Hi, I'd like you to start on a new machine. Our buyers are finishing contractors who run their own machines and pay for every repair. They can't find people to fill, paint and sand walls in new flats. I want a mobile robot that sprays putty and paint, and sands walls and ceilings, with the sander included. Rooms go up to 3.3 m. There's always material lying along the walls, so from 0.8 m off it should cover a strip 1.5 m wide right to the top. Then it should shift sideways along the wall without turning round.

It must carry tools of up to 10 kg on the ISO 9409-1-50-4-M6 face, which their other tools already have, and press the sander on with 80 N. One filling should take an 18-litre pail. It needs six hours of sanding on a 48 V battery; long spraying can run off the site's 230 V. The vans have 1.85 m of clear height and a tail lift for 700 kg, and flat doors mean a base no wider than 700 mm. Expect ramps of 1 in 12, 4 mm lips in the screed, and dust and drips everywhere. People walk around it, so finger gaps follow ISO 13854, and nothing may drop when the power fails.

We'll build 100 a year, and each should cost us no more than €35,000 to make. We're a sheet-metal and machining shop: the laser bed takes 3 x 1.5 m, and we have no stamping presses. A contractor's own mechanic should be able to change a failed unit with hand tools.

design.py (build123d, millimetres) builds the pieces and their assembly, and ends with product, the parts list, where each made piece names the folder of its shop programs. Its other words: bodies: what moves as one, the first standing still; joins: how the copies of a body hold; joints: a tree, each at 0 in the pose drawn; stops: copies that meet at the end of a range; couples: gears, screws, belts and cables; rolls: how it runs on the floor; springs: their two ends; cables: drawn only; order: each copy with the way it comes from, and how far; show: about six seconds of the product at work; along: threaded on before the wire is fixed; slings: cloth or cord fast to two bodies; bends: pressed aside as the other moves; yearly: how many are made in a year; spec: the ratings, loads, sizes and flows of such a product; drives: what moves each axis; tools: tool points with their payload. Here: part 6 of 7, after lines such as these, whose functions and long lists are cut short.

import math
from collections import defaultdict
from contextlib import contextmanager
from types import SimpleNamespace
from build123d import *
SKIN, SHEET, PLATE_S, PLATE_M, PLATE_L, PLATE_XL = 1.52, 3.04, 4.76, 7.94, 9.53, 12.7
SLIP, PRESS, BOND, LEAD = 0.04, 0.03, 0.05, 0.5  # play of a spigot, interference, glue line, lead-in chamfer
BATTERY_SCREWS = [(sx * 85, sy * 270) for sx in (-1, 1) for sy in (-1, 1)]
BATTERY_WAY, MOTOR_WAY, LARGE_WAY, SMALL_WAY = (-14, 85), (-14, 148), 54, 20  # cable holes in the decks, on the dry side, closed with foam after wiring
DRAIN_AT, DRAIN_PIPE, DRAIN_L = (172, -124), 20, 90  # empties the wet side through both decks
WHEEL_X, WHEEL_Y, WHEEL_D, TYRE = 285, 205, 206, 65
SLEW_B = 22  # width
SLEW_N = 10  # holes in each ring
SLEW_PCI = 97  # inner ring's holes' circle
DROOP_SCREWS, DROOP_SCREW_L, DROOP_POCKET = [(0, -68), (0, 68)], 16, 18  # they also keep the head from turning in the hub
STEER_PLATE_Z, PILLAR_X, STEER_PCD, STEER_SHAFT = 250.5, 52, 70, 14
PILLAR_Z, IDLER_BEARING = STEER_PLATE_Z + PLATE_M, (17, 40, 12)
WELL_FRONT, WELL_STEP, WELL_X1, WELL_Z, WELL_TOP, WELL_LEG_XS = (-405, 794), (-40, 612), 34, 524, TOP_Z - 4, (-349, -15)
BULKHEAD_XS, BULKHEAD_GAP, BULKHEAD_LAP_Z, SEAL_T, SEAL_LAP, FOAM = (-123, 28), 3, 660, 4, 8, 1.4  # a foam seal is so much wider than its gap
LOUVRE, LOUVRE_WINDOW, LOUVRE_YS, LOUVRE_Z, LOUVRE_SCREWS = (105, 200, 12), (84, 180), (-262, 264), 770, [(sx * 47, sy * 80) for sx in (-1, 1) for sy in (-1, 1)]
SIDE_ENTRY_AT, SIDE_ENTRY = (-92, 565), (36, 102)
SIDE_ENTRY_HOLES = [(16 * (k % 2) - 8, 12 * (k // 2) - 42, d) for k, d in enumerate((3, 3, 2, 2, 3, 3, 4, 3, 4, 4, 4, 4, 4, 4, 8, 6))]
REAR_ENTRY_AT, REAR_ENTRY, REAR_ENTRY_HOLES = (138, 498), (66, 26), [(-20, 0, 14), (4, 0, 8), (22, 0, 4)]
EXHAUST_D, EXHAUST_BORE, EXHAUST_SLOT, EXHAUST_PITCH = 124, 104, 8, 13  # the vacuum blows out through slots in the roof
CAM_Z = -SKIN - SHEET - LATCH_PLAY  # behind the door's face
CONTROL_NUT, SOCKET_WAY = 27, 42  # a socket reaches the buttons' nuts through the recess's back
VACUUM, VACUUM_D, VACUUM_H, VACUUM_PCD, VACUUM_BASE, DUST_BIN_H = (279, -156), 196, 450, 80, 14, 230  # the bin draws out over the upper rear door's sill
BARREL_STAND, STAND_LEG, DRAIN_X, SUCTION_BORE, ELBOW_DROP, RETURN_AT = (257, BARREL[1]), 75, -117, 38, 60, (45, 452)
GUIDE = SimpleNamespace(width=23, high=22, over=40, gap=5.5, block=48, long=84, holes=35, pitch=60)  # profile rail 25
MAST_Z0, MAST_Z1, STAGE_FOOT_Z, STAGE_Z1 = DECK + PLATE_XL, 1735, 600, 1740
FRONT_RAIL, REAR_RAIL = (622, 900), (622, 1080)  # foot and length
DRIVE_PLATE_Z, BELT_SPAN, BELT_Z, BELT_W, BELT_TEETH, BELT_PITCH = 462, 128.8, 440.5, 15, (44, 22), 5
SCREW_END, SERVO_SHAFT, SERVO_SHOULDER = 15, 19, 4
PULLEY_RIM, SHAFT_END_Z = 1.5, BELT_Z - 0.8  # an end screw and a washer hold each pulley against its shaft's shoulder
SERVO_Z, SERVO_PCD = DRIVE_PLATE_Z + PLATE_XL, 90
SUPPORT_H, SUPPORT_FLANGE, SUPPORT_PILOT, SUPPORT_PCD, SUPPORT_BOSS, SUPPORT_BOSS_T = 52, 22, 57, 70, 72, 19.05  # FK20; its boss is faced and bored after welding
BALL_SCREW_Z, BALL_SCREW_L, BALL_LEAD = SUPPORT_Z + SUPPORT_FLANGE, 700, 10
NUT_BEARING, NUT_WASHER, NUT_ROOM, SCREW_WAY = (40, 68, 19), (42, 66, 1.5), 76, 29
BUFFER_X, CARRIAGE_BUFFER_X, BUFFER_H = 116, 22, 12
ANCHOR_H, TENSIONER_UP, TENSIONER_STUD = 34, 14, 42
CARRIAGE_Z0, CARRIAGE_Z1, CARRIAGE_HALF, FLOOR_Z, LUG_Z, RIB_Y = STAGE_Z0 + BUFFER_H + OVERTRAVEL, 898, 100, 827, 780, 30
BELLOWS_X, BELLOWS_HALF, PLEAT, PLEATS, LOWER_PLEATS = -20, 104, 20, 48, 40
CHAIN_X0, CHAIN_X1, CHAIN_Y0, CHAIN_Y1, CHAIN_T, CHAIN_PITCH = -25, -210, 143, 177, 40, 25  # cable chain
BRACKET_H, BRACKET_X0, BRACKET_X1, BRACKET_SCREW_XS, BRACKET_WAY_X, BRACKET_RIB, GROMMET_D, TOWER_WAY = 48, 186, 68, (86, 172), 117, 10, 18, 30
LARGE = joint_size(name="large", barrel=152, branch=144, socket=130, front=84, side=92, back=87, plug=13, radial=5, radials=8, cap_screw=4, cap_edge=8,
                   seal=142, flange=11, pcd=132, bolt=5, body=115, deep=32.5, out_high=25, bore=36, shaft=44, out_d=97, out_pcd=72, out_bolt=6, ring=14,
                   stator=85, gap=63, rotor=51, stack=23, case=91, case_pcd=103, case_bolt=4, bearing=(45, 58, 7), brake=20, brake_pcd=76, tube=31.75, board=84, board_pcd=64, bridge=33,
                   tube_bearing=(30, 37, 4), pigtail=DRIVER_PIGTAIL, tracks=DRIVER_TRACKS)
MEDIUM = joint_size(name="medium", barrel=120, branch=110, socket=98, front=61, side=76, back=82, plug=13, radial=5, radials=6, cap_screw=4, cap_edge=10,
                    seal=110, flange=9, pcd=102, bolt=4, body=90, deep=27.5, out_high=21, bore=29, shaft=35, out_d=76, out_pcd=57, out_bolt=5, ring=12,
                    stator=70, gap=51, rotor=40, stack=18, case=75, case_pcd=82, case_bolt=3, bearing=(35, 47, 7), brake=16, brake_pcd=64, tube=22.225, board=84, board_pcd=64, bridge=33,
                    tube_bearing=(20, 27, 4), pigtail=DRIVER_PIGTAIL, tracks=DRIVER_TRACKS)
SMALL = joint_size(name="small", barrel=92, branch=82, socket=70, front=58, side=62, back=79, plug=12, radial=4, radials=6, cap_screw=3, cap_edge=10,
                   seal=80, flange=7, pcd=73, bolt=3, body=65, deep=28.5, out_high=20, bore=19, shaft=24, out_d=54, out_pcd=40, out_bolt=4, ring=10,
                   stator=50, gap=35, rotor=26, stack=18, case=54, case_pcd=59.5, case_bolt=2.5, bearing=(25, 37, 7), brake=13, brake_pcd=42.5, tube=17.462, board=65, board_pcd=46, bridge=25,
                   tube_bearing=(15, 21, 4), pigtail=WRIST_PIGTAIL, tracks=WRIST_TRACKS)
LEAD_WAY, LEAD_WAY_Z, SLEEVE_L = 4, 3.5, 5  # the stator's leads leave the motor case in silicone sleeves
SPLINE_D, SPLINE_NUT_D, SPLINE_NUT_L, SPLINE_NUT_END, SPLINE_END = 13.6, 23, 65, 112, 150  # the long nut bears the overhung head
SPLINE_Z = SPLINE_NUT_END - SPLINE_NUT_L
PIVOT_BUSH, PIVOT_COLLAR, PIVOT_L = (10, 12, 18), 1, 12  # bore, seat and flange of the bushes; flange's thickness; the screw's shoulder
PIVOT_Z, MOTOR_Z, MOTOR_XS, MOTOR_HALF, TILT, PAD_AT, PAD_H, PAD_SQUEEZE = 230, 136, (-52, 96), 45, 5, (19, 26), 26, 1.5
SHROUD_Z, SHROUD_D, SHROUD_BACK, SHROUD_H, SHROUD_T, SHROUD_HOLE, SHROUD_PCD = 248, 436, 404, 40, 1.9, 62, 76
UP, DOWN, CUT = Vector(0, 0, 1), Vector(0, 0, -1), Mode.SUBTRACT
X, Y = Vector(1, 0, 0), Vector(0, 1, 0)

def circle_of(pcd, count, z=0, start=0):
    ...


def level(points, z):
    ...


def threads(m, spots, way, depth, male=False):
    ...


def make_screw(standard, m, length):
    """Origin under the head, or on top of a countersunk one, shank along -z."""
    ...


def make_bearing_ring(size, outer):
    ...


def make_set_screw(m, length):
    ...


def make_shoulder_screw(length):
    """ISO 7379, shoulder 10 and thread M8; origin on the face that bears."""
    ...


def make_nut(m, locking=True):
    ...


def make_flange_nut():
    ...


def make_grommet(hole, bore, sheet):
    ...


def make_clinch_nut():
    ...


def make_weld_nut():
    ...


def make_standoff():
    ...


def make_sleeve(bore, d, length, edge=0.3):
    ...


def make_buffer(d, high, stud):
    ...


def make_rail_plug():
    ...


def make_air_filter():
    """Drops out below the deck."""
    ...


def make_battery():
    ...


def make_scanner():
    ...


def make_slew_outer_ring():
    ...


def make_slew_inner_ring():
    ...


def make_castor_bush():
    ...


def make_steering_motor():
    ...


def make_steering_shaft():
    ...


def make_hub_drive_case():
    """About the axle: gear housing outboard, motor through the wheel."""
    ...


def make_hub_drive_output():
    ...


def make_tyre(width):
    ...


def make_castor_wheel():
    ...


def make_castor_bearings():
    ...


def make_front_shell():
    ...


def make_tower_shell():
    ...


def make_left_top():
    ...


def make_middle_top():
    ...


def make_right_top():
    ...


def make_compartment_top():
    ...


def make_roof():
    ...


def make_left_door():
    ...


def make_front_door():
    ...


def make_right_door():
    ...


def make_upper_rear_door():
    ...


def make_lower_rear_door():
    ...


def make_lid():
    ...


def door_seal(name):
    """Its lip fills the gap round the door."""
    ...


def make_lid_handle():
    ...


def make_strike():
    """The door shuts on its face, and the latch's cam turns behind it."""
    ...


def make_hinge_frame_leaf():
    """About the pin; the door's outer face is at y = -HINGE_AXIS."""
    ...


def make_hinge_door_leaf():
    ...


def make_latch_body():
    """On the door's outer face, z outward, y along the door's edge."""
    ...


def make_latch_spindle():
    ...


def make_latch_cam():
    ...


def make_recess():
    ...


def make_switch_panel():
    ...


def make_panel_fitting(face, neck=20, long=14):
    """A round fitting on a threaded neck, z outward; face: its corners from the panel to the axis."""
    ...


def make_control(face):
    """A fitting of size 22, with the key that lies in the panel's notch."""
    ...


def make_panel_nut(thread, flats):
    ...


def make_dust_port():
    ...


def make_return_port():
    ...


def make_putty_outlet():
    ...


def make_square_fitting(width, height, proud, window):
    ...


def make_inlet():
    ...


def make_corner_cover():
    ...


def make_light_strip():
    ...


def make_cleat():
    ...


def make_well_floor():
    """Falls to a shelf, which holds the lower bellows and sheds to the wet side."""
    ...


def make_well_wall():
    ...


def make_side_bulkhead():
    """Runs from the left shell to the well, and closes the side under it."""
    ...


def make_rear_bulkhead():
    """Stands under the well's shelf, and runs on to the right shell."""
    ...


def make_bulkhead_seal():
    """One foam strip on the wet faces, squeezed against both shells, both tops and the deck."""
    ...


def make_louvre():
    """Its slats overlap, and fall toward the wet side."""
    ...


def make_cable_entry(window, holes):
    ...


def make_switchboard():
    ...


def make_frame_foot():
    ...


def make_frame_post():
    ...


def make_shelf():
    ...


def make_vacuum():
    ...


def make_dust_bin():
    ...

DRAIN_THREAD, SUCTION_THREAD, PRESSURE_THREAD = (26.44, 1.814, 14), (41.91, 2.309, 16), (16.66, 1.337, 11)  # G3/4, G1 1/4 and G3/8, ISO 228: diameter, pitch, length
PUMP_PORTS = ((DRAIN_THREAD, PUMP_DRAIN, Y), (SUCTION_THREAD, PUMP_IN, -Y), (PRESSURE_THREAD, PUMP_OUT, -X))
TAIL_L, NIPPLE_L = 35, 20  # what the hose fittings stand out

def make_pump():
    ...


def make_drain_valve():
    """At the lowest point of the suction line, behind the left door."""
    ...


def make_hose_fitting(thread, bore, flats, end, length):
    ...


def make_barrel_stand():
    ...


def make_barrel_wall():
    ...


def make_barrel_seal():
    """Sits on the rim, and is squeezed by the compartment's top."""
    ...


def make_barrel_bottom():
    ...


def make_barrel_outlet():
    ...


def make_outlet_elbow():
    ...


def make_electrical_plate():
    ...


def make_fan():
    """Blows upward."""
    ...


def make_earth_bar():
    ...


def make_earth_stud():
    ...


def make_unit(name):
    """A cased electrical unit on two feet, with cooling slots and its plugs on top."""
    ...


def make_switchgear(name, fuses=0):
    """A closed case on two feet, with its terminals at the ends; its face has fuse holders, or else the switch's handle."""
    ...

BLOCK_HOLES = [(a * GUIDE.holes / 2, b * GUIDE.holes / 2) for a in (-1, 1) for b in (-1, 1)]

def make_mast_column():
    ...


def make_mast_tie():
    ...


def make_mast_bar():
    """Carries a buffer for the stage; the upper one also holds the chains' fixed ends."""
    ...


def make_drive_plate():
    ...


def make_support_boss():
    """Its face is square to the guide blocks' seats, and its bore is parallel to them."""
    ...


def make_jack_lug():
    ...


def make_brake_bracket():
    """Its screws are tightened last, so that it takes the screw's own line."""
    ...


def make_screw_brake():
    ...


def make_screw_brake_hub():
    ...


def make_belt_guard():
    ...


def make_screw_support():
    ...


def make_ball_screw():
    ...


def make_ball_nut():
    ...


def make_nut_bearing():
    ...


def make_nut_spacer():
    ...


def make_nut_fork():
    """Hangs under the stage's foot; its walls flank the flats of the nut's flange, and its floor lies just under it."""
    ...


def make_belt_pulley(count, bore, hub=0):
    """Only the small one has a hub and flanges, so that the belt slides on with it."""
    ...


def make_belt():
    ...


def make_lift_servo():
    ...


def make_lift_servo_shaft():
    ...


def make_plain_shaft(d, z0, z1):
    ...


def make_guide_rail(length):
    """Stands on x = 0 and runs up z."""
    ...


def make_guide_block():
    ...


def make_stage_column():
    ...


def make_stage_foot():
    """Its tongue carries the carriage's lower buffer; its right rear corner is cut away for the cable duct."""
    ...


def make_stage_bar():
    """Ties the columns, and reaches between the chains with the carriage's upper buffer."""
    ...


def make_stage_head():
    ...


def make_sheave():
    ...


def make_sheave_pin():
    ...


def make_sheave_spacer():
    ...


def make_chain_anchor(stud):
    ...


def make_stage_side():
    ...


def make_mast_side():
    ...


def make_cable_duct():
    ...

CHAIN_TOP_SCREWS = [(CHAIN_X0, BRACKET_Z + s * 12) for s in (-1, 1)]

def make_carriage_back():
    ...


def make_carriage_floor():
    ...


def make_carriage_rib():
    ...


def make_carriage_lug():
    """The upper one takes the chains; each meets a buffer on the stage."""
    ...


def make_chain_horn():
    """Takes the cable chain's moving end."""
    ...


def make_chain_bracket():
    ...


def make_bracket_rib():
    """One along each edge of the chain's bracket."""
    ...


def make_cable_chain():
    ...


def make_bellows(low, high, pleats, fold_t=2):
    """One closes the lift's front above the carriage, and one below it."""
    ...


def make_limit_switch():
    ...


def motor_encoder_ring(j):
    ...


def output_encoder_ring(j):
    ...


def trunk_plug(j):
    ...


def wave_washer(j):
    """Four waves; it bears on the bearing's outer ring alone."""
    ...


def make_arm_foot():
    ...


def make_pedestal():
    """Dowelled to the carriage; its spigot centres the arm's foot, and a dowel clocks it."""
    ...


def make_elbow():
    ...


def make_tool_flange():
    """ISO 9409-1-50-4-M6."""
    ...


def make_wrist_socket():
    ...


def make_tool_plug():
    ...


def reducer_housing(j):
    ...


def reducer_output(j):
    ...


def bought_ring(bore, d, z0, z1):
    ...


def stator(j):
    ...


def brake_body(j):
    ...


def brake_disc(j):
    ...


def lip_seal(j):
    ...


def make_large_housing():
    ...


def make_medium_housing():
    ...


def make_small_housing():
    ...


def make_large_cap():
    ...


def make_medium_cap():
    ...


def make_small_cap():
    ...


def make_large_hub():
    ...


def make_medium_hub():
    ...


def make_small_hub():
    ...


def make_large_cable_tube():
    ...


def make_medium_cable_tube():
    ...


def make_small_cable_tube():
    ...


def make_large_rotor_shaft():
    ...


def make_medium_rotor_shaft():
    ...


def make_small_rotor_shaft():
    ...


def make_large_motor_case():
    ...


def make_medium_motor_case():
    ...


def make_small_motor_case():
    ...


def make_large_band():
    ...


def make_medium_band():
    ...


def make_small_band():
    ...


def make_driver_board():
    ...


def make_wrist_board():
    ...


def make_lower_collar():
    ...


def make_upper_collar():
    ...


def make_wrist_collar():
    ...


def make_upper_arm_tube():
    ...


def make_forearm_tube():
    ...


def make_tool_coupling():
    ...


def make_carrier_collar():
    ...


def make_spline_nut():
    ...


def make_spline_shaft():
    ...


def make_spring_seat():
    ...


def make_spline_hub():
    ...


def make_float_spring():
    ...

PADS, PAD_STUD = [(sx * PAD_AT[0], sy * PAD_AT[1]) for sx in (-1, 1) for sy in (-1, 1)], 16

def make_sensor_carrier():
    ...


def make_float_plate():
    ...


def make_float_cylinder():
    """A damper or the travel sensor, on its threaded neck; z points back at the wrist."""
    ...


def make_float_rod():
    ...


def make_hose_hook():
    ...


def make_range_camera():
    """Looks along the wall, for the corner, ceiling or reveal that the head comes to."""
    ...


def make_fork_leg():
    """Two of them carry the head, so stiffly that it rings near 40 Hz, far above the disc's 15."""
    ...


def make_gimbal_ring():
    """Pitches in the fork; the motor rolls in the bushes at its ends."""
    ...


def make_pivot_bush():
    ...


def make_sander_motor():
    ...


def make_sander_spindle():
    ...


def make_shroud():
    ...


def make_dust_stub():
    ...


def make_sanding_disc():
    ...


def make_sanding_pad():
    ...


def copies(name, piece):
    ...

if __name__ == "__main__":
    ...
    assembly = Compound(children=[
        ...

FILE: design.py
        *copies("Mast column", make_mast_column()),  # Mast column
        *copies("Mast tie", make_mast_tie()),  # Mast tie
        *copies("Mast bar", make_mast_bar()),  # Mast bar
        *copies("Drive plate", make_drive_plate()),  # Drive plate
        *copies("Support boss", make_support_boss()),  # Support boss
        *copies("Jack lug", make_jack_lug()),  # Jack lug
        *copies("Brake bracket", make_brake_bracket()),  # Brake bracket
        *copies("Stage column", make_stage_column()),  # Stage column
        *copies("Stage foot", make_stage_foot()),  # Stage foot
        *copies("Nut fork", make_nut_fork()),  # Nut fork
        *copies("Nut spacer", make_nut_spacer()),  # Nut spacer
        *copies("Stage bar", make_stage_bar()),  # Stage bar
        *copies("Stage head", make_stage_head()),  # Stage head
        *copies("Carriage back", make_carriage_back()),  # Carriage back
        *copies("Carriage floor", make_carriage_floor()),  # Carriage floor
        *copies("Carriage rib", make_carriage_rib()),  # Carriage rib
        *copies("Carriage lug", make_carriage_lug()),  # Carriage lug
        *copies("Chain horn", make_chain_horn()),  # Chain horn
        *copies("Chain bracket", make_chain_bracket()),  # Chain bracket
        *copies("Bracket rib", make_bracket_rib()),  # Bracket rib
        *copies("Frame foot", make_frame_foot()),  # Frame foot
        *copies("Frame post", make_frame_post()),  # Frame post
        *copies("Shelf", make_shelf()),  # Shelf
        *copies("Barrel stand", make_barrel_stand()),  # Barrel stand
        *copies("Stage side", make_stage_side()),  # Stage side
        *copies("Mast side", make_mast_side()),  # Mast side
        *copies("Belt guard", make_belt_guard()),  # Belt guard
        *copies("Sheave", make_sheave()),  # Sheave
        *copies("Sheave pin", make_sheave_pin()),  # Sheave pin
        *copies("Sheave spacer", make_sheave_spacer()),  # Sheave spacer
        *copies("Front shell", make_front_shell()),  # Front shell
        *copies("Tower shell", make_tower_shell()),  # Tower shell
        *copies("Left top", make_left_top()),  # Left top
        *copies("Middle top", make_middle_top()),  # Middle top
        *copies("Right top", make_right_top()),  # Right top
        *copies("Compartment top", make_compartment_top()),  # Compartment top
        *copies("Roof", make_roof()),  # Roof
        *copies("Well floor", make_well_floor()),  # Well floor
        *copies("Well wall", make_well_wall()),  # Well wall
        *copies("Side bulkhead", make_side_bulkhead()),  # Side bulkhead
        *copies("Rear bulkhead", make_rear_bulkhead()),  # Rear bulkhead
        *copies("Switchboard", make_switchboard()),  # Switchboard
        *copies("Left door", make_left_door()),  # Left door
        *copies("Front door", make_front_door()),  # Front door
        *copies("Right door", make_right_door()),  # Right door
        *copies("Upper rear door", make_upper_rear_door()),  # Upper rear door
        *copies("Lower rear door", make_lower_rear_door()),  # Lower rear door
        *copies("Lid", make_lid()),  # Lid
        *copies("Recess", make_recess()),  # Recess
        *copies("Switch panel", make_switch_panel()),  # Switch panel
        *copies("Lid handle", make_lid_handle()),  # Lid handle
        *copies("Strike", make_strike()),  # Strike
        *copies("Cleat", make_cleat()),  # Cleat
        *copies("Latch cam", make_latch_cam()),  # Latch cam
        *copies("Corner cover", make_corner_cover()),  # Corner cover
        *copies("Barrel wall", make_barrel_wall()),  # Barrel wall
        *copies("Barrel bottom", make_barrel_bottom()),  # Barrel bottom
        *copies("Barrel outlet", make_barrel_outlet()),  # Barrel outlet
        *copies("Electrical plate", make_electrical_plate()),  # Electrical plate
        *copies("Large housing", make_large_housing()),  # Large housing
        *copies("Large cap", make_large_cap()),  # Large cap
        *copies("Large hub", make_large_hub()),  # Large hub
        *copies("Large cable tube", make_large_cable_tube()),  # Large cable tube
        *copies("Large motor case", make_large_motor_case()),  # Large motor case
        *copies("Large rotor shaft", make_large_rotor_shaft()),  # Large rotor shaft
        *copies("Large band", make_large_band()),  # Large band
        *copies("Medium housing", make_medium_housing()),  # Medium housing
        *copies("Medium cap", make_medium_cap()),  # Medium cap
        *copies("Medium hub", make_medium_hub()),  # Medium hub
        *copies("Medium cable tube", make_medium_cable_tube()),  # Medium cable tube
        *copies("Medium motor case", make_medium_motor_case()),  # Medium motor case
        *copies("Medium rotor shaft", make_medium_rotor_shaft()),  # Medium rotor shaft
        *copies("Medium band", make_medium_band()),  # Medium band
        *copies("Small housing", make_small_housing()),  # Small housing
        *copies("Small cap", make_small_cap()),  # Small cap
        *copies("Small hub", make_small_hub()),  # Small hub
        *copies("Small cable tube", make_small_cable_tube()),  # Small cable tube
        *copies("Small motor case", make_small_motor_case()),  # Small motor case
        *copies("Small rotor shaft", make_small_rotor_shaft()),  # Small rotor shaft
        *copies("Small band", make_small_band()),  # Small band
        *copies("Driver board", make_driver_board()),  # Driver board
        *copies("Wrist board", make_wrist_board()),  # Wrist board
        *copies("Elbow", make_elbow()),  # Elbow
        *copies("Arm foot", make_arm_foot()),  # Arm foot
        *copies("Pedestal", make_pedestal()),  # Pedestal
        *copies("Lower collar", make_lower_collar()),  # Lower collar
        *copies("Upper collar", make_upper_collar()),  # Upper collar
        *copies("Wrist collar", make_wrist_collar()),  # Wrist collar
        *copies("Upper arm tube", make_upper_arm_tube()),  # Upper arm tube
        *copies("Forearm tube", make_forearm_tube()),  # Forearm tube
        *copies("Tool flange", make_tool_flange()),  # Tool flange
        *copies("Tool coupling", make_tool_coupling()),  # Tool coupling
        *copies("Dust stub", make_dust_stub()),  # Dust stub
        *copies("Spline hub", make_spline_hub()),  # Spline hub
        *copies("Spring seat", make_spring_seat()),  # Spring seat
        *copies("Float spring", make_float_spring()),  # Float spring
        *copies("Sensor carrier", make_sensor_carrier()),  # Sensor carrier
        *copies("Carrier collar", make_carrier_collar()),  # Carrier collar
        *copies("Float plate", make_float_plate()),  # Float plate

        *copies("Fork leg", make_fork_leg()),  # Fork leg
        *copies("Gimbal ring", make_gimbal_ring()),  # Gimbal ring
        *copies("Shroud", make_shroud()),  # Shroud
        *copies("Hose hook", make_hose_hook()),  # Hose hook
        *copies("Sanding disc", make_sanding_disc()),  # Sanding disc
        *copies("Battery", make_battery()),  # Battery
        *copies("Laser scanner", make_scanner()),  # Laser scanner
        *copies("Slewing bearing outer ring", make_slew_outer_ring()),  # Slewing bearing outer ring
        *copies("Slewing bearing inner ring", make_slew_inner_ring()),  # Slewing bearing inner ring
        *copies("Hub drive case", make_hub_drive_case()),  # Hub drive case
        *copies("Hub drive output", make_hub_drive_output()),  # Hub drive output
        *copies("Drive tyre", make_tyre(TYRE)),  # Drive tyre
        *copies("Steering motor", make_steering_motor()),  # Steering motor
        *copies("Steering motor shaft", make_steering_shaft()),  # Steering motor shaft
        *copies("Castor wheel", make_castor_wheel()),  # Castor wheel
        *copies("Castor tyre", make_tyre(56)),  # Castor tyre
        *copies("Castor bearings", make_castor_bearings()),  # Castor bearings
        *copies("Castor bush", make_castor_bush()),  # Castor bush
        *copies("Droop screw", make_shoulder_screw(DROOP_SCREW_L)),  # Droop screw
        *copies("Idler bearing outer ring", make_bearing_ring(IDLER_BEARING, True)),  # Idler bearing outer ring
        *copies("Idler bearing inner ring", make_bearing_ring(IDLER_BEARING, False)),  # Idler bearing inner ring
        *copies("Sheave bearing outer ring", make_bearing_ring((20, 42, 12), True)),  # Sheave bearing outer ring
        *copies("Sheave bearing inner ring", make_bearing_ring((20, 42, 12), False)),  # Sheave bearing inner ring
        *copies("Front rail", make_guide_rail(FRONT_RAIL[1])),  # Front rail
        *copies("Front guide block", make_guide_block()),  # Front guide block
        *copies("Rear rail", make_guide_rail(REAR_RAIL[1])),  # Rear rail
        *copies("Rear guide block", make_guide_block()),  # Rear guide block
        *copies("Ball screw", make_ball_screw()),  # Ball screw
        *copies("Ball nut", make_ball_nut()),  # Ball nut
        *copies("Nut bearing", make_nut_bearing()),  # Nut bearing
        *copies("Thrust washer", make_sleeve(*NUT_WASHER, 0)),  # Thrust washer
        *copies("Screw support", make_screw_support()),  # Screw support
        *copies("Screw support inner ring", make_sleeve(20 - PRESS, 34, SUPPORT_H)),  # Screw support inner ring
        *copies("Screw brake", make_screw_brake()),  # Screw brake
        *copies("Screw brake hub", make_screw_brake_hub()),  # Screw brake hub
        *copies("Lift servo", make_lift_servo()),  # Lift servo
        *copies("Lift servo shaft", make_lift_servo_shaft()),  # Lift servo shaft
        *copies("Screw pulley", make_belt_pulley(BELT_TEETH[0], SCREW_END)),  # Screw pulley
        *copies("Servo pulley", make_belt_pulley(BELT_TEETH[1], SERVO_SHAFT, SERVO_Z - SERVO_SHOULDER - BELT_Z - BELT_W - PULLEY_RIM)),  # Servo pulley
        *copies("Timing belt", make_belt()),  # Timing belt
        *copies("Lift buffer", make_buffer(20, BUFFER_H, 10)),  # Lift buffer
        *copies("Grommet", make_grommet(GROMMET_D, 15, PLATE_S)),  # Grommet
        *copies("Tower grommet", make_grommet(TOWER_WAY, 20, SKIN + PLATE_S)),  # Tower grommet
        *copies("Small deck grommet", make_grommet(SMALL_WAY, 14, PLATE_L)),  # Small deck grommet
        *copies("Large deck grommet", make_grommet(LARGE_WAY, 44, PLATE_L)),  # Large deck grommet
        *copies("Rail plug", make_rail_plug()),  # Rail plug
        *copies("Earth bar", make_earth_bar()),  # Earth bar
        *copies("Earth stud", make_earth_stud()),  # Earth stud
        *copies("Spline nut", make_spline_nut()),  # Spline nut
        *copies("Spline shaft", make_spline_shaft()),  # Spline shaft
        *copies("Chain anchor", make_chain_anchor(PLATE_XL)),  # Chain anchor
        *copies("Chain tensioner", make_chain_anchor(TENSIONER_STUD)),  # Chain tensioner
        *copies("End switch", make_limit_switch()),  # End switch
        *copies("Bellows", make_bellows(CARRIAGE_Z1, STAGE_Z1, PLEATS)),  # Bellows
        *copies("Lower bellows", make_bellows(WELL_Z, CARRIAGE_Z0, LOWER_PLEATS, 6)),  # Lower bellows
        *copies("Cable duct", make_cable_duct()),  # Cable duct
        *copies("Cable chain", make_cable_chain()),  # Cable chain
        *copies("Vacuum", make_vacuum()),  # Vacuum
        *copies("Dust bin", make_dust_bin()),  # Dust bin
        *copies("Pump", make_pump()),  # Pump
        *copies("Drain valve", make_drain_valve()),  # Drain valve
        *copies("Drain pipe", make_sleeve(DRAIN_PIPE - 3, DRAIN_PIPE, DRAIN_L)),  # Drain pipe
        *copies("Suction tail", make_hose_fitting(SUCTION_THREAD, 32, 46, SUCTION_BORE, TAIL_L)),  # Suction tail
        *copies("Pressure nipple", make_hose_fitting(PRESSURE_THREAD, 8, 22, PRESSURE_THREAD[0], NIPPLE_L)),  # Pressure nipple
        *copies("Outlet elbow", make_outlet_elbow()),  # Outlet elbow
        *copies("Return port", make_return_port()),  # Return port
        *copies("Barrel seal", make_barrel_seal()),  # Barrel seal
        *copies("Bulkhead seal", make_bulkhead_seal()),  # Bulkhead seal
        *copies("Exhaust seal", make_sleeve(EXHAUST_BORE, EXHAUST_D, FOAM * BULKHEAD_GAP, 0)),  # Exhaust seal
        *copies("Front door seal", door_seal("Front door")),  # Front door seal
        *copies("Right door seal", door_seal("Right door")),  # Right door seal
        *copies("Inverter", make_unit("Inverter")),  # Inverter
        *copies("Arm controller", make_unit("Arm controller")),  # Arm controller
        *copies("Computer", make_unit("Computer")),  # Computer
        *copies("Safety controller", make_unit("Safety controller")),  # Safety controller
        *copies("Converter", make_unit("Converter")),  # Converter
        *copies("Router", make_unit("Router")),  # Router
        *copies("Contactor box", make_switchgear("Contactor box", 7)),  # Contactor box
        *copies("Main switch", make_switchgear("Main switch")),  # Main switch
        *copies("Fuse box", make_switchgear("Fuse box", 2)),  # Fuse box
        *copies("Mains contactor", make_unit("Mains contactor")),  # Mains contactor
        *copies("Servo drive", make_unit("Servo drive")),  # Servo drive
        *copies("Fan", make_fan()),  # Fan
        *copies("Air filter", make_air_filter()),  # Air filter
        *copies("Louvre", make_louvre()),  # Louvre
        *copies("Side cable entry", make_cable_entry(SIDE_ENTRY, SIDE_ENTRY_HOLES)),  # Side cable entry
        *copies("Rear cable entry", make_cable_entry(REAR_ENTRY, REAR_ENTRY_HOLES)),  # Rear cable entry
        *copies("Hinge frame leaf", make_hinge_frame_leaf()),  # Hinge frame leaf
        *copies("Hinge door leaf", make_hinge_door_leaf()),  # Hinge door leaf
        *copies("Latch body", make_latch_body()),  # Latch body
        *copies("Latch spindle", make_latch_spindle()),  # Latch spindle
        *copies("Light strip", make_light_strip()),  # Light strip
        *copies("Pressure dial", make_control([(36, 0), (36, 14), (60, 14), (60, 46, 3), (0, 46)])),  # Pressure dial
        *copies("Stop button", make_control([(30, 0), (30, 10), (42, 12), (42, 22, 2), (32, 22), (31, 21), (0, 21)])),  # Stop button
        *copies("Start button", make_control([(26, 0), (26, 3, 0.8), (18, 3), (18, 2), (0, 2)])),  # Start button
        *copies("Aerial", make_panel_fitting([(84, 0), (84, 20, 2), (0, 20)])),  # Aerial
        *copies("Dust port", make_dust_port()),  # Dust port
        *copies("Putty outlet", make_putty_outlet()),  # Putty outlet
        *copies("Tool socket", make_square_fitting(28, 28, 3, 18)),  # Tool socket
        *copies("Range sensor", make_square_fitting(54, 36, 5, 16)),  # Range sensor
        *copies("Power inlet", make_inlet()),  # Power inlet
        *copies("Panel nut M20", make_panel_nut(20, 26)),  # Panel nut M20
        *copies("Panel nut M22", make_panel_nut(22, CONTROL_NUT)),  # Panel nut M22
        *copies("Panel nut M40", make_panel_nut(40, 46)),  # Panel nut M40
        *copies("Large reducer", reducer_housing(LARGE)),  # Large reducer
        *copies("Large reducer output", reducer_output(LARGE)),  # Large reducer output
        *copies("Large reducer input", bought_ring(LARGE.bore, LARGE.shaft, LARGE.rear - 9, LARGE.out - 3)),  # Large reducer input
        *copies("Large stator", stator(LARGE)),  # Large stator
        *copies("Large rotor", bought_ring(LARGE.rotor, LARGE.gap - 1.2, LARGE.stack_end, LARGE.stack_top)),  # Large rotor
        *copies("Large brake", brake_body(LARGE)),  # Large brake
        *copies("Large brake disc", brake_disc(LARGE)),  # Large brake disc
        *copies("Large rotor bearing outer ring", make_bearing_ring(LARGE.bearing, True)),  # Large rotor bearing outer ring
        *copies("Large rotor bearing inner ring", make_bearing_ring(LARGE.bearing, False)),  # Large rotor bearing inner ring
        *copies("Large wave washer", wave_washer(LARGE)),  # Large wave washer
        *copies("Large tube bearing outer ring", make_bearing_ring(LARGE.tube_bearing, True)),  # Large tube bearing outer ring
        *copies("Large tube bearing inner ring", make_bearing_ring(LARGE.tube_bearing, False)),  # Large tube bearing inner ring
        *copies("Large motor encoder ring", motor_encoder_ring(LARGE)),  # Large motor encoder ring
        *copies("Large output encoder ring", output_encoder_ring(LARGE)),  # Large output encoder ring
        *copies("Large seal", lip_seal(LARGE)),  # Large seal
        *copies("Large trunk plug", trunk_plug(LARGE)),  # Large trunk plug
        *copies("Medium reducer", reducer_housing(MEDIUM)),  # Medium reducer
        *copies("Medium reducer output", reducer_output(MEDIUM)),  # Medium reducer output
        *copies("Medium reducer input", bought_ring(MEDIUM.bore, MEDIUM.shaft, MEDIUM.rear - 9, MEDIUM.out - 3)),  # Medium reducer input
        *copies("Medium stator", stator(MEDIUM)),  # Medium stator
        *copies("Medium rotor", bought_ring(MEDIUM.rotor, MEDIUM.gap - 1.2, MEDIUM.stack_end, MEDIUM.stack_top)),  # Medium rotor
        *copies("Medium brake", brake_body(MEDIUM)),  # Medium brake
        *copies("Medium brake disc", brake_disc(MEDIUM)),  # Medium brake disc
        *copies("Medium rotor bearing outer ring", make_bearing_ring(MEDIUM.bearing, True)),  # Medium rotor bearing outer ring
        *copies("Medium rotor bearing inner ring", make_bearing_ring(MEDIUM.bearing, False)),  # Medium rotor bearing inner ring
        *copies("Medium wave washer", wave_washer(MEDIUM)),  # Medium wave washer
        *copies("Medium tube bearing outer ring", make_bearing_ring(MEDIUM.tube_bearing, True)),  # Medium tube bearing outer ring
        *copies("Medium tube bearing inner ring", make_bearing_ring(MEDIUM.tube_bearing, False)),  # Medium tube bearing inner ring
        *copies("Medium motor encoder ring", motor_encoder_ring(MEDIUM)),  # Medium motor encoder ring
        *copies("Medium output encoder ring", output_encoder_ring(MEDIUM)),  # Medium output encoder ring
        *copies("Medium seal", lip_seal(MEDIUM)),  # Medium seal
        *copies("Medium trunk plug", trunk_plug(MEDIUM)),  # Medium trunk plug
        *copies("Small reducer", reducer_housing(SMALL)),  # Small reducer
        *copies("Small reducer output", reducer_output(SMALL)),  # Small reducer output
        *copies("Small reducer input", bought_ring(SMALL.bore, SMALL.shaft, SMALL.rear - 9, SMALL.out - 3)),  # Small reducer input
        *copies("Small stator", stator(SMALL)),  # Small stator
        *copies("Small rotor", bought_ring(SMALL.rotor, SMALL.gap - 1.2, SMALL.stack_end, SMALL.stack_top)),  # Small rotor
        *copies("Small brake", brake_body(SMALL)),  # Small brake
        *copies("Small brake disc", brake_disc(SMALL)),  # Small brake disc
        *copies("Small rotor bearing outer ring", make_bearing_ring(SMALL.bearing, True)),  # Small rotor bearing outer ring
        *copies("Small rotor bearing inner ring", make_bearing_ring(SMALL.bearing, False)),  # Small rotor bearing inner ring
        *copies("Small wave washer", wave_washer(SMALL)),  # Small wave washer
        *copies("Small tube bearing outer ring", make_bearing_ring(SMALL.tube_bearing, True)),  # Small tube bearing outer ring
        *copies("Small tube bearing inner ring", make_bearing_ring(SMALL.tube_bearing, False)),  # Small tube bearing inner ring
        *copies("Small motor encoder ring", motor_encoder_ring(SMALL)),  # Small motor encoder ring
        *copies("Small output encoder ring", output_encoder_ring(SMALL)),  # Small output encoder ring
        *copies("Small seal", lip_seal(SMALL)),  # Small seal
        *copies("Small trunk plug", trunk_plug(SMALL)),  # Small trunk plug
        *copies("Standoff", make_standoff()),  # Standoff
        *copies("Lead sleeve", make_sleeve(2.2, LEAD_WAY - BOND, SLEEVE_L, 0)),  # Lead sleeve
        *copies("Sander motor", make_sander_motor()),  # Sander motor
        *copies("Sander spindle", make_sander_spindle()),  # Sander spindle
        *copies("Sanding pad", make_sanding_pad()),  # Sanding pad
        *copies("Bristle rim", bought_ring(SHROUD_D - 2 * SHROUD_T - 8, SHROUD_D - 2 * SHROUD_T - 0.1, 22, SHROUD_H + 4)),  # Bristle rim
        *copies("Pivot screw", make_shoulder_screw(PIVOT_L)),  # Pivot screw
        *copies("Head buffer", make_buffer(16, PAD_H, PAD_STUD)),  # Head buffer
        *copies("Float damper", make_float_cylinder()),  # Float damper
        *copies("Float damper rod", make_float_rod()),  # Float damper rod
        *copies("Travel sensor", make_float_cylinder()),  # Travel sensor
        *copies("Travel sensor rod", make_float_rod()),  # Travel sensor rod
        *copies("Pivot bush", make_pivot_bush()),  # Pivot bush
        *copies("Wrist socket", make_wrist_socket()),  # Wrist socket
        *copies("Tool plug", make_tool_plug()),  # Tool plug
        *copies("Range camera", make_range_camera()),  # Range camera
        *copies("Flange nut M5", make_flange_nut()),  # Flange nut M5
        *copies("Weld nut M6", make_weld_nut()),  # Weld nut M6
        *copies("Washer M10", make_sleeve(10.5, 20, 2, 0)),  # Washer M10
        *copies("Nut M8", make_nut(8, False)),  # Nut M8
        *copies("Set screw M3x6", make_set_screw(3, 6)),  # Set screw M3x6
        *copies("Lock nut M4", make_nut(4)),  # Lock nut M4
        *copies("Lock nut M6", make_nut(6)),  # Lock nut M6
        *copies("Lock nut M8", make_nut(8)),  # Lock nut M8
        *copies("Large washer M8", make_sleeve(8.4, 24, 2)),  # Large washer M8
        *copies("Large washer M6", make_sleeve(6.6, 24, 2)),  # Large washer M6
        *copies("Dowel 6x16", make_plain_shaft(6, 0, 16)),  # Dowel 6x16
        *copies("Set screw M5x10", make_set_screw(5, 10)),  # Set screw M5x10
        *copies("Set screw M6x25", make_set_screw(6, 25)),  # Set screw M6x25
        *copies("Dowel 4x24", make_plain_shaft(4, 0, 24)),  # Dowel 4x24
        *copies("Dowel 4x10", make_plain_shaft(4, 0, 10)),  # Dowel 4x10
        *copies("Dowel 6x20", make_plain_shaft(6, 0, 20)),  # Dowel 6x20
        *copies("Set screw M5x8", make_set_screw(5, 8)),  # Set screw M5x8
        *copies("Set screw M5x6", make_set_screw(5, 6)),  # Set screw M5x6
        *copies("Clinch nut M5", make_clinch_nut()),  # Clinch nut M5
        *copies("Countersunk screw M6x16", make_screw("ISO10642", 6, 16)),  # Countersunk screw M6x16
        *copies("Cap screw M5x25", make_screw("ISO4762", 5, 25)),  # Cap screw M5x25
        *copies("Countersunk screw M5x50", make_screw("ISO10642", 5, 50)),  # Countersunk screw M5x50
        *copies("Cap screw M8x25", make_screw("ISO4762", 8, 25)),  # Cap screw M8x25
        *copies("Button screw M8x16", make_screw("ISO7380", 8, 16)),  # Button screw M8x16
        *copies("Button screw M5x16", make_screw("ISO7380", 5, 16)),  # Button screw M5x16
        *copies("Cap screw M8x75", make_screw("ISO4762", 8, 75)),  # Cap screw M8x75
        *copies("Button screw M5x8", make_screw("ISO7380", 5, 8)),  # Button screw M5x8
        *copies("Cap screw M6x12", make_screw("ISO4762", 6, 12)),  # Cap screw M6x12
        *copies("Button screw M6x12", make_screw("ISO7380", 6, 12)),  # Button screw M6x12
        *copies("Button screw M5x10", make_screw("ISO7380", 5, 10)),  # Button screw M5x10
        *copies("Cap screw M4x12", make_screw("ISO4762", 4, 12)),  # Cap screw M4x12
        *copies("Cap screw M4x8", make_screw("ISO4762", 4, 8)),  # Cap screw M4x8
        *copies("Button screw M6x8", make_screw("ISO7380", 6, 8)),  # Button screw M6x8
        *copies("Cap screw M10x25", make_screw("ISO4762", 10, 25)),  # Cap screw M10x25
        *copies("Cap screw M6x30", make_screw("ISO4762", 6, 30)),  # Cap screw M6x30
        *copies("Cap screw M6x20", make_screw("ISO4762", 6, 20)),  # Cap screw M6x20
        *copies("Cap screw M5x30", make_screw("ISO4762", 5, 30)),  # Cap screw M5x30
        *copies("Cap screw M5x16", make_screw("ISO4762", 5, 16)),  # Cap screw M5x16
        *copies("Cap screw M8x16", make_screw("ISO4762", 8, 16)),  # Cap screw M8x16
        *copies("Cap screw M6x16", make_screw("ISO4762", 6, 16)),  # Cap screw M6x16
        *copies("Button screw M4x6", make_screw("ISO7380", 4, 6)),  # Button screw M4x6
        *copies("Button screw M5x12", make_screw("ISO7380", 5, 12)),  # Button screw M5x12
        *copies("Cap screw M4x10", make_screw("ISO4762", 4, 10)),  # Cap screw M4x10
        *copies("Cap screw M3x25", make_screw("ISO4762", 3, 25)),  # Cap screw M3x25
        *copies("Cap screw M5x20", make_screw("ISO4762", 5, 20)),  # Cap screw M5x20
        *copies("Cap screw M3x6", make_screw("ISO4762", 3, 6)),  # Cap screw M3x6
        *copies("Countersunk screw M5x16", make_screw("ISO10642", 5, 16)),  # Countersunk screw M5x16
        *copies("Cap screw M3x10", make_screw("ISO4762", 3, 10)),  # Cap screw M3x10
        *copies("Cap screw M3x20", make_screw("ISO4762", 3, 20)),  # Cap screw M3x20
        *copies("Cap screw M4x16", make_screw("ISO4762", 4, 16)),  # Cap screw M4x16
        *copies("Countersunk screw M5x14", make_screw("ISO10642", 5, 14)),  # Countersunk screw M5x14
        *copies("Cap screw M2.5x10", make_screw("ISO4762", 2.5, 10)),  # Cap screw M2.5x10
        *copies("Cap screw M3x12", make_screw("ISO4762", 3, 12)),  # Cap screw M3x12
        *copies("Countersunk screw M4x12", make_screw("ISO10642", 4, 12)),  # Countersunk screw M4x12
        *copies("Button screw M4x10", make_screw("ISO7380", 4, 10)),  # Button screw M4x10
        *copies("Button screw M4x14", make_screw("ISO7380", 4, 14)),  # Button screw M4x14
        *copies("Button screw M5x14", make_screw("ISO7380", 5, 14)),  # Button screw M5x14
        *copies("Cap screw M5x10", make_screw("ISO4762", 5, 10)),  # Cap screw M5x10
        *copies("Button screw M6x16", make_screw("ISO7380", 6, 16)),  # Button screw M6x16
        *copies("Cap screw M8x30", make_screw("ISO4762", 8, 30)),  # Cap screw M8x30
        *copies("Cap screw M4x40", make_screw("ISO4762", 4, 40)),  # Cap screw M4x40
        *copies("Cap screw M10x30", make_screw("ISO4762", 10, 30)),  # Cap screw M10x30
        *copies("Button screw M10x25", make_screw("ISO7380", 10, 25)),  # Button screw M10x25
        *copies("Countersunk screw M8x40", make_screw("ISO10642", 8, 40)),  # Countersunk screw M8x40
        *copies("Button screw M6x20", make_screw("ISO7380", 6, 20)),  # Button screw M6x20
        *copies("Cap screw M8x50", make_screw("ISO4762", 8, 50)),  # Cap screw M8x50
        *copies("Countersunk screw M5x25", make_screw("ISO10642", 5, 25)),  # Countersunk screw M5x25
    ])


STEEL, SHEET_STEEL, TURNING_STEEL, C45, STAINLESS = "mild steel S235", "steel DC01", "free-cutting steel 11SMnPb30", "steel C45", "stainless steel 304"
ALUMINIUM, SHEET_ALUMINIUM, CAST = "aluminium 6061-T6", "aluminium 5052-H32", "aluminium A356"
ORANGE, BLACK, GREY, SILVER, ZINC, TOOL_BLACK = "#f9560c paint", "#2e2e2e paint", "#4a4a4c paint", "aluminium", "zinc steel", "#232325 paint"


def made(folder, material, finish):
    return {"folder": folder, "material": material, "finish": finish}


def bought(name, material, finish, grams, tapped=None, **more):
    return {"bought": name, "material": material, "finish": finish, "grams": grams, **({"threads": tapped} if tapped else {}), **more}


def neck(d, length):
    """The fine thread of a panel fitting, or of its nut if the length is negative."""
    return [{"male": length > 0, "d": d, "pitch": 1.5, "from": [0, 0, 0], "to": [0, 0, -length]}]


def pipe_thread(thread, at=Vector(), way=DOWN, male=True):
    d, pitch, deep = thread
    return {"male": male, "d": d, "pitch": pitch, "from": list(at), "to": list(at + way * (deep + 2 * (not male)))}


product = {
    "name": "Wall spraying and sanding robot",
    "yearly": 100,
    "pieces": {
        "Lower deck": made("lower_deck", STEEL, BLACK),
        "Upper deck": made("upper_deck", STEEL, BLACK),
        "Long rail": made("long_rail", STEEL, BLACK),
        "Cross rail": made("cross_rail", STEEL, BLACK),
        "Battery box half": made("battery_box_half", STEEL, BLACK),
        "Box strap": made("box_strap", STEEL, BLACK),
        "Battery cover": made("battery_cover", STEEL, BLACK),
        "Battery hatch": made("battery_hatch", STEEL, BLACK),
        "Steering plate": made("steering_plate", STEEL, BLACK),
        "Gear guard": made("gear_guard", STEEL, BLACK),
        "Swivel base": made("swivel_base", ALUMINIUM, SILVER),
        "Castor head": made("castor_head", ALUMINIUM, SILVER),
        "Castor hub": made("castor_hub", ALUMINIUM, SILVER),
        "Castor spring": made("castor_spring", "spring steel", "steel"),
        "Yoke": made("yoke", ALUMINIUM, SILVER),
        "Steering gear": made("steering_gear", C45, "steel"),
        "Idler gear": made("idler_gear", C45, "steel"),
        "Steering pinion": made("steering_pinion", C45, "steel"),
        "Idler pin": made("idler_pin", TURNING_STEEL, ZINC),
        "Idler spacer": made("idler_spacer", TURNING_STEEL, ZINC),
        "Idler collar": made("idler_collar", TURNING_STEEL, ZINC),
        "Pillar": made("pillar", TURNING_STEEL, ZINC),
        "Castor axle": made("castor_axle", TURNING_STEEL, ZINC),
        "Castor cheek": made("castor_cheek", STEEL, ZINC),
        "Mast foot": made("mast_foot", STEEL, BLACK),
        "Mast column": made("mast_column", STEEL, BLACK),
        "Mast tie": made("mast_tie", STEEL, BLACK),
        "Mast bar": made("mast_bar", STEEL, BLACK),
        "Drive plate": made("drive_plate", STEEL, BLACK),
        "Support boss": made("support_boss", STEEL, BLACK),
        "Jack lug": made("jack_lug", STEEL, BLACK),
        "Brake bracket": made("brake_bracket", STEEL, BLACK),
        "Stage column": made("stage_column", STEEL, BLACK),
        "Stage foot": made("stage_foot", STEEL, BLACK),
        "Nut fork": made("nut_fork", STEEL, ZINC),
        "Nut spacer": made("nut_spacer", TURNING_STEEL, ZINC),
        "Stage bar": made("stage_bar", STEEL, BLACK),
        "Stage head": made("stage_head", STEEL, BLACK),
        "Carriage back": made("carriage_back", STEEL, BLACK),
        "Carriage floor": made("carriage_floor", STEEL, BLACK),
        "Carriage rib": made("carriage_rib", STEEL, BLACK),
        "Carriage lug": made("carriage_lug", STEEL, BLACK),
        "Chain horn": made("chain_horn", STEEL, BLACK),
        "Chain bracket": made("chain_bracket", STEEL, BLACK),
        "Bracket rib": made("bracket_rib", STEEL, BLACK),
        "Frame foot": made("frame_foot", STEEL, BLACK),
        "Frame post": made("frame_post", STEEL, BLACK),
        "Shelf": made("shelf", STEEL, BLACK),
        "Barrel stand": made("barrel_stand", STEEL, BLACK),
        "Stage side": made("stage_side", SHEET_STEEL, GREY),
        "Mast side": made("mast_side", SHEET_STEEL, GREY),
        "Belt guard": made("belt_guard", SHEET_STEEL, GREY),
        "Sheave": made("sheave", C45, "blackened steel"),
        "Sheave pin": made("sheave_pin", TURNING_STEEL, ZINC),
        "Sheave spacer": made("sheave_spacer", TURNING_STEEL, ZINC),
        "Front shell": made("front_shell", SHEET_STEEL, ORANGE),
        "Tower shell": made("tower_shell", SHEET_STEEL, ORANGE),
        "Left top": made("left_top", SHEET_STEEL, ORANGE),
        "Middle top": made("middle_top", SHEET_STEEL, ORANGE),
        "Right top": made("right_top", SHEET_STEEL, ORANGE),
        "Compartment top": made("compartment_top", SHEET_STEEL, ORANGE),
        "Roof": made("roof", SHEET_STEEL, ORANGE),
        "Well floor": made("well_floor", SHEET_STEEL, ORANGE),
        "Well wall": made("well_wall", SHEET_STEEL, ORANGE),
        "Side bulkhead": made("side_bulkhead", SHEET_STEEL, ORANGE),
        "Rear bulkhead": made("rear_bulkhead", SHEET_STEEL, ORANGE),
        "Switchboard": made("switchboard", STEEL, ORANGE),
        "Left door": made("left_door", SHEET_STEEL, ORANGE),
        "Front door": made("front_door", SHEET_STEEL, ORANGE),
        "Right door": made("right_door", SHEET_STEEL, ORANGE),
        "Upper rear door": made("upper_rear_door", SHEET_STEEL, ORANGE),
        "Lower rear door": made("lower_rear_door", SHEET_STEEL, ORANGE),
        "Lid": made("lid", SHEET_STEEL, ORANGE),
        "Recess": made("recess", SHEET_STEEL, ORANGE),
        "Switch panel": made("switch_panel", SHEET_STEEL, ORANGE),
        "Lid handle": made("lid_handle", STEEL, ORANGE),
        "Strike": made("strike", STEEL, ORANGE),
        "Cleat": made("cleat", STEEL, ORANGE),
        "Latch cam": made("latch_cam", STEEL, ZINC),
        "Corner cover": made("corner_cover", STEEL, BLACK),
        "Barrel wall": made("barrel_wall", STAINLESS, "stainless steel"),
        "Barrel bottom": made("barrel_bottom", STAINLESS, "stainless steel"),
        "Barrel outlet": made("barrel_outlet", STAINLESS, "stainless steel"),
        "Electrical plate": made("electrical_plate", STEEL, ZINC),
        "Large housing": made("large_housing", CAST, ORANGE),
        "Large cap": made("large_cap", "ABS", "#f9560c plastic"),
        "Large hub": made("large_hub", ALUMINIUM, SILVER),
        "Large cable tube": made("large_cable_tube", ALUMINIUM, SILVER),
        "Large motor case": made("large_motor_case", ALUMINIUM, SILVER),
        "Large rotor shaft": made("large_rotor_shaft", C45, "steel"),
        "Large band": made("large_band", "silicone", "#f4560e plastic"),
        "Medium housing": made("medium_housing", CAST, ORANGE),
        "Medium cap": made("medium_cap", "ABS", "#f9560c plastic"),
        "Medium hub": made("medium_hub", ALUMINIUM, SILVER),
        "Medium cable tube": made("medium_cable_tube", ALUMINIUM, SILVER),
        "Medium motor case": made("medium_motor_case", ALUMINIUM, SILVER),
        "Medium rotor shaft": made("medium_rotor_shaft", C45, "steel"),
        "Medium band": made("medium_band", "silicone", "#f4560e plastic"),
        "Small housing": made("small_housing", CAST, ORANGE),
        "Small cap": made("small_cap", "ABS", "#f9560c plastic"),
        "Small hub": made("small_hub", ALUMINIUM, SILVER),
        "Small cable tube": made("small_cable_tube", ALUMINIUM, SILVER),
        "Small motor case": made("small_motor_case", ALUMINIUM, SILVER),
        "Small rotor shaft": made("small_rotor_shaft", C45, "steel"),
        "Small band": made("small_band", "silicone", "#f4560e plastic"),
        "Driver board": made("driver_board", "FR4", "green"),
        "Wrist board": made("wrist_board", "FR4", "green"),
        "Elbow": made("elbow", CAST, ORANGE),
        "Arm foot": made("arm_foot", ALUMINIUM, ORANGE),
        "Pedestal": made("pedestal", ALUMINIUM, ORANGE),
        "Lower collar": made("lower_collar", ALUMINIUM, ORANGE),
        "Upper collar": made("upper_collar", ALUMINIUM, ORANGE),
        "Wrist collar": made("wrist_collar", ALUMINIUM, ORANGE),
        "Upper arm tube": made("upper_arm_tube", ALUMINIUM, ORANGE),
        "Forearm tube": made("forearm_tube", ALUMINIUM, ORANGE),
        "Tool flange": made("tool_flange", ALUMINIUM, TOOL_BLACK),
        "Tool coupling": made("tool_coupling", ALUMINIUM, TOOL_BLACK),
        "Dust stub": made("dust_stub", ALUMINIUM, TOOL_BLACK),
        "Spline hub": made("spline_hub", TURNING_STEEL, ZINC),
        "Spring seat": made("spring_seat", SHEET_STEEL, ZINC),
        "Float spring": made("float_spring", "spring steel", "steel"),
        "Sensor carrier": made("sensor_carrier", ALUMINIUM, BLACK),
        "Carrier collar": made("carrier_collar", ALUMINIUM, TOOL_BLACK),
        "Float plate": made("float_plate", ALUMINIUM, BLACK),
        "Fork leg": made("fork_leg", ALUMINIUM, BLACK),
        "Gimbal ring": made("gimbal_ring", ALUMINIUM, BLACK),
        "Shroud": made("shroud", SHEET_ALUMINIUM, BLACK),
        "Hose hook": made("hose_hook", SHEET_ALUMINIUM, SILVER),
        "Sanding disc": made("sanding_disc", SHEET_ALUMINIUM, SILVER),
        "Battery": bought("lithium-ion (NMC) battery 51.8 V 220 Ah with protection board, thermistor and fuse", "steel case", "dark grey paint", 64000, threads(6, level(BATTERY_SCREWS, 0), UP, 12)),
        "Laser scanner": bought("safety laser scanner, type 3, PL d, 270 degrees, two safe outputs and data port, 24 V 4 W", "plastic", "black plastic", 300),
        "Slewing bearing outer ring": bought("bolted crossed roller bearing 80 x 165 x 22, static 50.9 kN", "bearing steel", "ground steel", 1479),
        "Slewing bearing inner ring": bought("bolted crossed roller bearing 80 x 165 x 22, static 50.9 kN", "bearing steel", "ground steel", 1121, threads(5, circle_of(SLEW_PCI, SLEW_N), UP, SLEW_B)),
        "Hub drive case": bought("hub drive: servo motor 48 V 750 W with brake, encoder, planetary gearbox 32 to 1 and polyurethane tyre 206 x 65", "aluminium and steel", "#b4b2b0 paint", 9500),
        "Hub drive output": bought("hub drive: servo motor 48 V 750 W with brake, encoder, planetary gearbox 32 to 1 and polyurethane tyre 206 x 65", "ductile iron", "grey paint", 4200),
        "Drive tyre": bought("hub drive: servo motor 48 V 750 W with brake, encoder, planetary gearbox 32 to 1 and polyurethane tyre 206 x 65", "polyurethane", "#3a3a3a plastic", 780),
        "Steering motor": bought("servo gear motor 48 V 400 W, planetary gearbox 30 to 1, absolute encoder, keyed shaft 14", "aluminium and steel", "aluminium", 2500, threads(5, circle_of(STEER_PCD, 4, 0, 45), DOWN, 10)),
        "Steering motor shaft": bought("servo gear motor 48 V 400 W, planetary gearbox 30 to 1, absolute encoder, keyed shaft 14", "steel", "steel", 90),
        "Castor wheel": bought("polyurethane wheel 206 x 56, bore 20, ball-bearing, cast iron, 800 kg", "cast iron", "grey paint", 3300),
        "Castor tyre": bought("polyurethane wheel 206 x 56, bore 20, ball-bearing, cast iron, 800 kg", "polyurethane", "#3a3a3a plastic", 670),
        "Castor bearings": bought("polyurethane wheel 206 x 56, bore 20, ball-bearing, cast iron, 800 kg", "bearing steel", "steel", 300),
        "Castor bush": bought("PTFE-lined plain bush 60 x 65 x 40", "steel and bronze", "bronze", 150),
        "Droop screw": bought("shoulder screw 10 x 16, M8", "alloy steel", "blackened steel", 25, threads(8, [(0, 0, 0)], DOWN, 12, True)),
        "Idler bearing outer ring": bought("deep groove ball bearing 6203-2RS", "bearing steel", "steel", 33),
        "Idler bearing inner ring": bought("deep groove ball bearing 6203-2RS", "bearing steel", "steel", 33),
        "Sheave bearing outer ring": bought("deep groove ball bearing 6004-2RS", "bearing steel", "steel", 35),
        "Sheave bearing inner ring": bought("deep groove ball bearing 6004-2RS", "bearing steel", "steel", 35),
        "Front rail": bought("profile rail and carriages 25, standard, 900 long, 26.5 kN", "bearing steel", "ground steel", 2890),
        "Front guide block": bought("profile rail and carriages 25, standard, 900 long, 26.5 kN", "bearing steel", "ground steel", 510, threads(6, [(GUIDE.over, y, z) for y, z in BLOCK_HOLES], -X, 9)),
        "Rear rail": bought("profile rail and carriages 25, standard, 1080 long, 26.5 kN", "bearing steel", "ground steel", 3470),

        "Rear guide block": bought("profile rail and carriages 25, standard, 1080 long, 26.5 kN", "bearing steel", "ground steel", 510, threads(6, [(GUIDE.over, y, z) for y, z in BLOCK_HOLES], -X, 9)),
        "Ball screw": bought("ball screw and nut 25 x 10, thread 700 long, 29 kN", "bearing steel", "bright steel", 2650, threads(6, [(0, 0, SHAFT_END_Z - BALL_SCREW_Z)], UP, 16)),
        "Ball nut": bought("ball screw and nut 25 x 10, thread 700 long, 29 kN", "bearing steel", "grey steel", 572),
        "Nut bearing": bought("angular contact spherical plain bearing GE40-SW, 40 x 68 x 19, PTFE-lined", "bearing steel", "ground steel", 270),
        "Thrust washer": bought("PTFE-faced thrust washer 42 x 66 x 1.5", "steel and bronze", "bronze", 22),
        "Screw support": bought("fixed support unit FK20 with paired angular contact ball bearings and lock nut", "steel", "blackened steel", 850),
        "Screw support inner ring": bought("fixed support unit FK20 with paired angular contact ball bearings and lock nut", "bearing steel", "steel", 200),
        "Screw brake": bought("spring-applied brake 5 N m, 24 V 20 W, with keyed hub on its own bearing", "steel", "zinc steel", 640),
        "Screw brake hub": bought("spring-applied brake 5 N m, 24 V 20 W, with keyed hub on its own bearing", "steel", "steel", 130),
        "Lift servo": bought("servo motor 48 V 750 W, 2.4 N m, with brake and multiturn encoder, flange 80", "aluminium and steel", "black paint", 3600),
        "Lift servo shaft": bought("servo motor 48 V 750 W, 2.4 N m, with brake and multiturn encoder, flange 80", "steel", "steel", 220, threads(6, [(0, 0, SHAFT_END_Z - SERVO_Z)], UP, 16)),
        "Screw pulley": bought("timing pulley HTD 5M, 44 teeth, without flanges, bore 15 with keyway", "aluminium", "aluminium", 190),
        "Servo pulley": bought("timing pulley HTD 5M, 22 teeth, with hub, bore 19 with keyway", "steel", "steel", 120),
        "Timing belt": bought("timing belt HTD 5M, 15 wide, 425 long", "rubber", "black rubber", 26),
        "Lift buffer": bought("rubber buffer 20 x 12 with stud M6", "rubber", "black rubber", 12, threads(6, [(0, 0, 0)], DOWN, 10, True)),
        "Grommet": bought("rubber grommet 18, for plate 4.8", "rubber", "black rubber", 1.5),
        "Tower grommet": bought("rubber grommet 30, for plate 6.3", "rubber", "black rubber", 5),
        "Small deck grommet": bought("rubber grommet 20, for plate 9.5", "rubber", "black rubber", 4),
        "Large deck grommet": bought("rubber grommet 54, for plate 9.5", "rubber", "black rubber", 16),
        "Rail plug": bought("ribbed end plug for box tube 50.8 x 6.35", "HDPE", "#2e2e2e plastic", 14),
        "Earth bar": bought("earth terminal bar, six ways", "brass", "brass", 130),
        "Earth stud": bought("flanged weld stud M6 x 10", "steel", "copper", 4, threads(6, [(0, 0, 2)], UP, 10, True)),
        "Spline nut": bought("linear ball spline 15, sealed, long nut 23 x 65, static moment 94 N m, shaft 103 long with tapped ends", "bearing steel", "ground steel", 110),
        "Spline shaft": bought("linear ball spline 15, sealed, long nut 23 x 65, static moment 94 N m, shaft 103 long with tapped ends", "bearing steel", "ground steel", 107, threads(6, [(0, 0, SPLINE_Z)], UP, 12) + threads(6, [(0, 0, SPLINE_END)], DOWN, 12)),
        "Chain anchor": bought("leaf chain anchor M8", "steel", "zinc steel", 45, threads(8, [(0, 0, 0)], DOWN, PLATE_XL, True)),
        "Chain tensioner": bought("leaf chain anchor M8, long stud", "steel", "zinc steel", 57, threads(8, [(0, 0, 0)], DOWN, TENSIONER_STUD, True)),
        "End switch": bought("inductive proximity sensor 24 V, flat case, senses at 3 mm", "plastic", "yellow plastic", 30),
        "Bellows": bought("pleated way cover 208 wide, 842 long", "fabric", "#1c1c1c fabric", 900),
        "Lower bellows": bought("pleated way cover 208 wide, 90 to 1300 long", "fabric", "#1c1c1c fabric", 420),
        "Cable duct": bought("self-adhesive cable trunking 25 x 16", "PVC", "black plastic", 105),
        "Cable chain": bought("cable chain 40 x 34, pitch 25, with end brackets and brass inserts", "PA6", "#2b2b2b plastic", 1200, threads(5, [(x, CHAIN_Y1, z) for x, z in CHAIN_TOP_SCREWS], -Y, 7)),
        "Vacuum": bought("dust extractor 230 V 800 W, speed set over RS-485, with filter, exhaust collar and latched pull-out bin of 6 litres", "plastic and steel", "grey plastic", 10800, threads(6, circle_of(VACUUM_PCD, 4, 0, 45), UP, 12)),
        "Dust bin": bought("dust extractor 230 V 800 W, speed set over RS-485, with filter, exhaust collar and latched pull-out bin of 6 litres", "plastic", "grey plastic", 1200),
        "Pump": bought("airless piston pump 230 V 3000 W, 20 MPa, with filter, pressure sensor, relief valve, a dump valve that opens without power, and RS-485 control", "steel and aluminium", "blue paint", 48000, [pipe_thread(*port, False) for port in PUMP_PORTS]),
        "Drain valve": bought("ball valve G3/4 with hose tail", "brass", "nickel", 320, [pipe_thread(DRAIN_THREAD)]),
        "Drain pipe": bought("PVC pipe 20 x 1.5, 90 long", "PVC", "black plastic", 11),
        "Suction tail": bought("hose tail G1 1/4 for bore 38", STAINLESS, "stainless steel", 210, [pipe_thread(SUCTION_THREAD)]),
        "Pressure nipple": bought("double nipple G3/8, 35 MPa", STAINLESS, "stainless steel", 50, [pipe_thread(PRESSURE_THREAD)]),
        "Outlet elbow": bought("weld elbow 42.4 x 2, 90 degrees, with hose tail for bore 38", STAINLESS, "stainless steel", 260),
        "Return port": bought("bulkhead hose tail for bore 13, sealed", "stainless steel", "stainless steel", 90, neck(20, 16)),
        "Barrel seal": bought("self-adhesive edge seal, 900 long", "EPDM foam rubber", "black rubber", 35),
        "Bulkhead seal": bought("self-adhesive foam strip 12 x 4, 2200 long", "EPDM foam rubber", "black rubber", 20),
        "Exhaust seal": bought("self-adhesive foam ring 104 x 124", "EPDM foam rubber", "black rubber", 3),
        "Front door seal": bought("self-adhesive lip seal, 1500 long", "EPDM rubber", "black rubber", 35),
        "Right door seal": bought("self-adhesive lip seal, 1300 long", "EPDM rubber", "black rubber", 30),
        "Inverter": bought("inverter and charger 48 V to 230 V, 5000 W, with breaker, residual current switch and its own fan", "aluminium case", "blue paint", 11000),
        "Arm controller": bought("robot arm controller 48 V 1500 W with regulated output, chopper, dump resistor and safe stop input", "aluminium case", "grey paint", 5500),
        "Computer": bought("industrial computer 24 V 60 W with inertial sensor, two RS-485 ports and a power over Ethernet port", "aluminium case", "black paint", 2200),
        "Safety controller": bought("safety controller and input-output module 24 V 10 W", "aluminium case", "yellow plastic", 450),
        "Converter": bought("DC converter 48 V to 24 V 350 W", "aluminium case", "aluminium", 700),
        "Router": bought("wireless router 24 V 8 W", "aluminium case", "grey paint", 300),
        "Contactor box": bought("power distributor 48 V 200 A with two contactors in series, precharge and seven fused ways", "plastic case", "grey plastic", 1900),
        "Main switch": bought("lockable main switch, four poles: 48 V 200 A and 230 V 32 A", "plastic case", "yellow plastic", 1300),
        "Fuse box": bought("fuse box 48 V 200 A with bus bars and two fused ways, 125 A and 10 A", "plastic case", "grey plastic", 600),
        "Mains contactor": bought("safety contactor pair 230 V 25 A in series, with mirror contacts, and a relay for each of its two outlets", "plastic case", "grey plastic", 900),
        "Servo drive": bought("servo drive 48 V 25 A, 60 A peak, with brake output and safe torque off", "aluminium case", "black paint", 600),
        "Fan": bought("fan 24 V 20 W, 120 x 38, 130 m3/h at 150 Pa, with finger guard", "plastic", "black plastic", 390),
        "Air filter": bought("pleated air filter cassette 150 x 48 x 45, class M5, with flange", "PP", "black plastic", 70),
        "Louvre": bought("splash-proof louvre vent 105 x 200 with brass inserts", "ABS", "grey plastic", 115, threads(4, level(LOUVRE_SCREWS, 0), UP, 6)),
        "Side cable entry": bought("membrane grommet plate 36 x 102 for 16 cables", "EPDM rubber", "grey rubber", 30),
        "Rear cable entry": bought("membrane grommet plate 66 x 26 for 3 cables", "EPDM rubber", "grey rubber", 14),
        "Hinge frame leaf": bought("concealed weld-on torque hinge, 90 degrees, 1.5 N m", "steel", ORANGE, 40),
        "Hinge door leaf": bought("concealed weld-on torque hinge, 90 degrees, 1.5 N m", "steel", ORANGE, 30),
        "Latch body": bought("flush quarter-turn latch 110 x 28 with detent", "zinc", "#262626 paint", 105, threads(4, [(0, s * 40, 0) for s in (-1, 1)], UP, 5.2)),
        "Latch spindle": bought("flush quarter-turn latch 110 x 28 with detent", "zinc", "#262626 paint", 10, threads(5, [(0, 0, CAM_Z - PLATE_S + 0.2)], UP, 12)),
        "Light strip": bought("flexible LED light strip, green, 24 V 3 W", "silicone", "#8cf000 plastic", 20),
        "Pressure dial": bought("potentiometer 10 k with knob 60, panel mount 22", "plastic", "#f4560e plastic", 90, neck(22, 14)),
        "Stop button": bought("emergency stop button 22, short body, two opening contacts, head 42", "plastic", "#f0400c plastic", 55, neck(22, 14)),
        "Start button": bought("push button 22, 24 V, start and reset", "plastic", "#f4560e plastic", 20, neck(22, 14)),
        "Aerial": bought("puck aerial 2.4 and 5 GHz", "plastic", "black plastic", 120, neck(20, 14)),
        "Dust port": bought("bulkhead hose port 32 with self-closing flap, thread M40 x 1.5", "PA6", "black plastic", 45, neck(40, 24)),
        "Putty outlet": bought("bulkhead hose coupling 13, 25 MPa", "steel", ORANGE, 110, neck(20, 16)),
        "Tool socket": bought("panel socket for the spray gun valve, 24 V", "plastic", "black plastic", 20, neck(20, 14)),
        "Range sensor": bought("laser range sensor 24 V", "plastic", "#e01818 plastic", 40, neck(20, 14)),
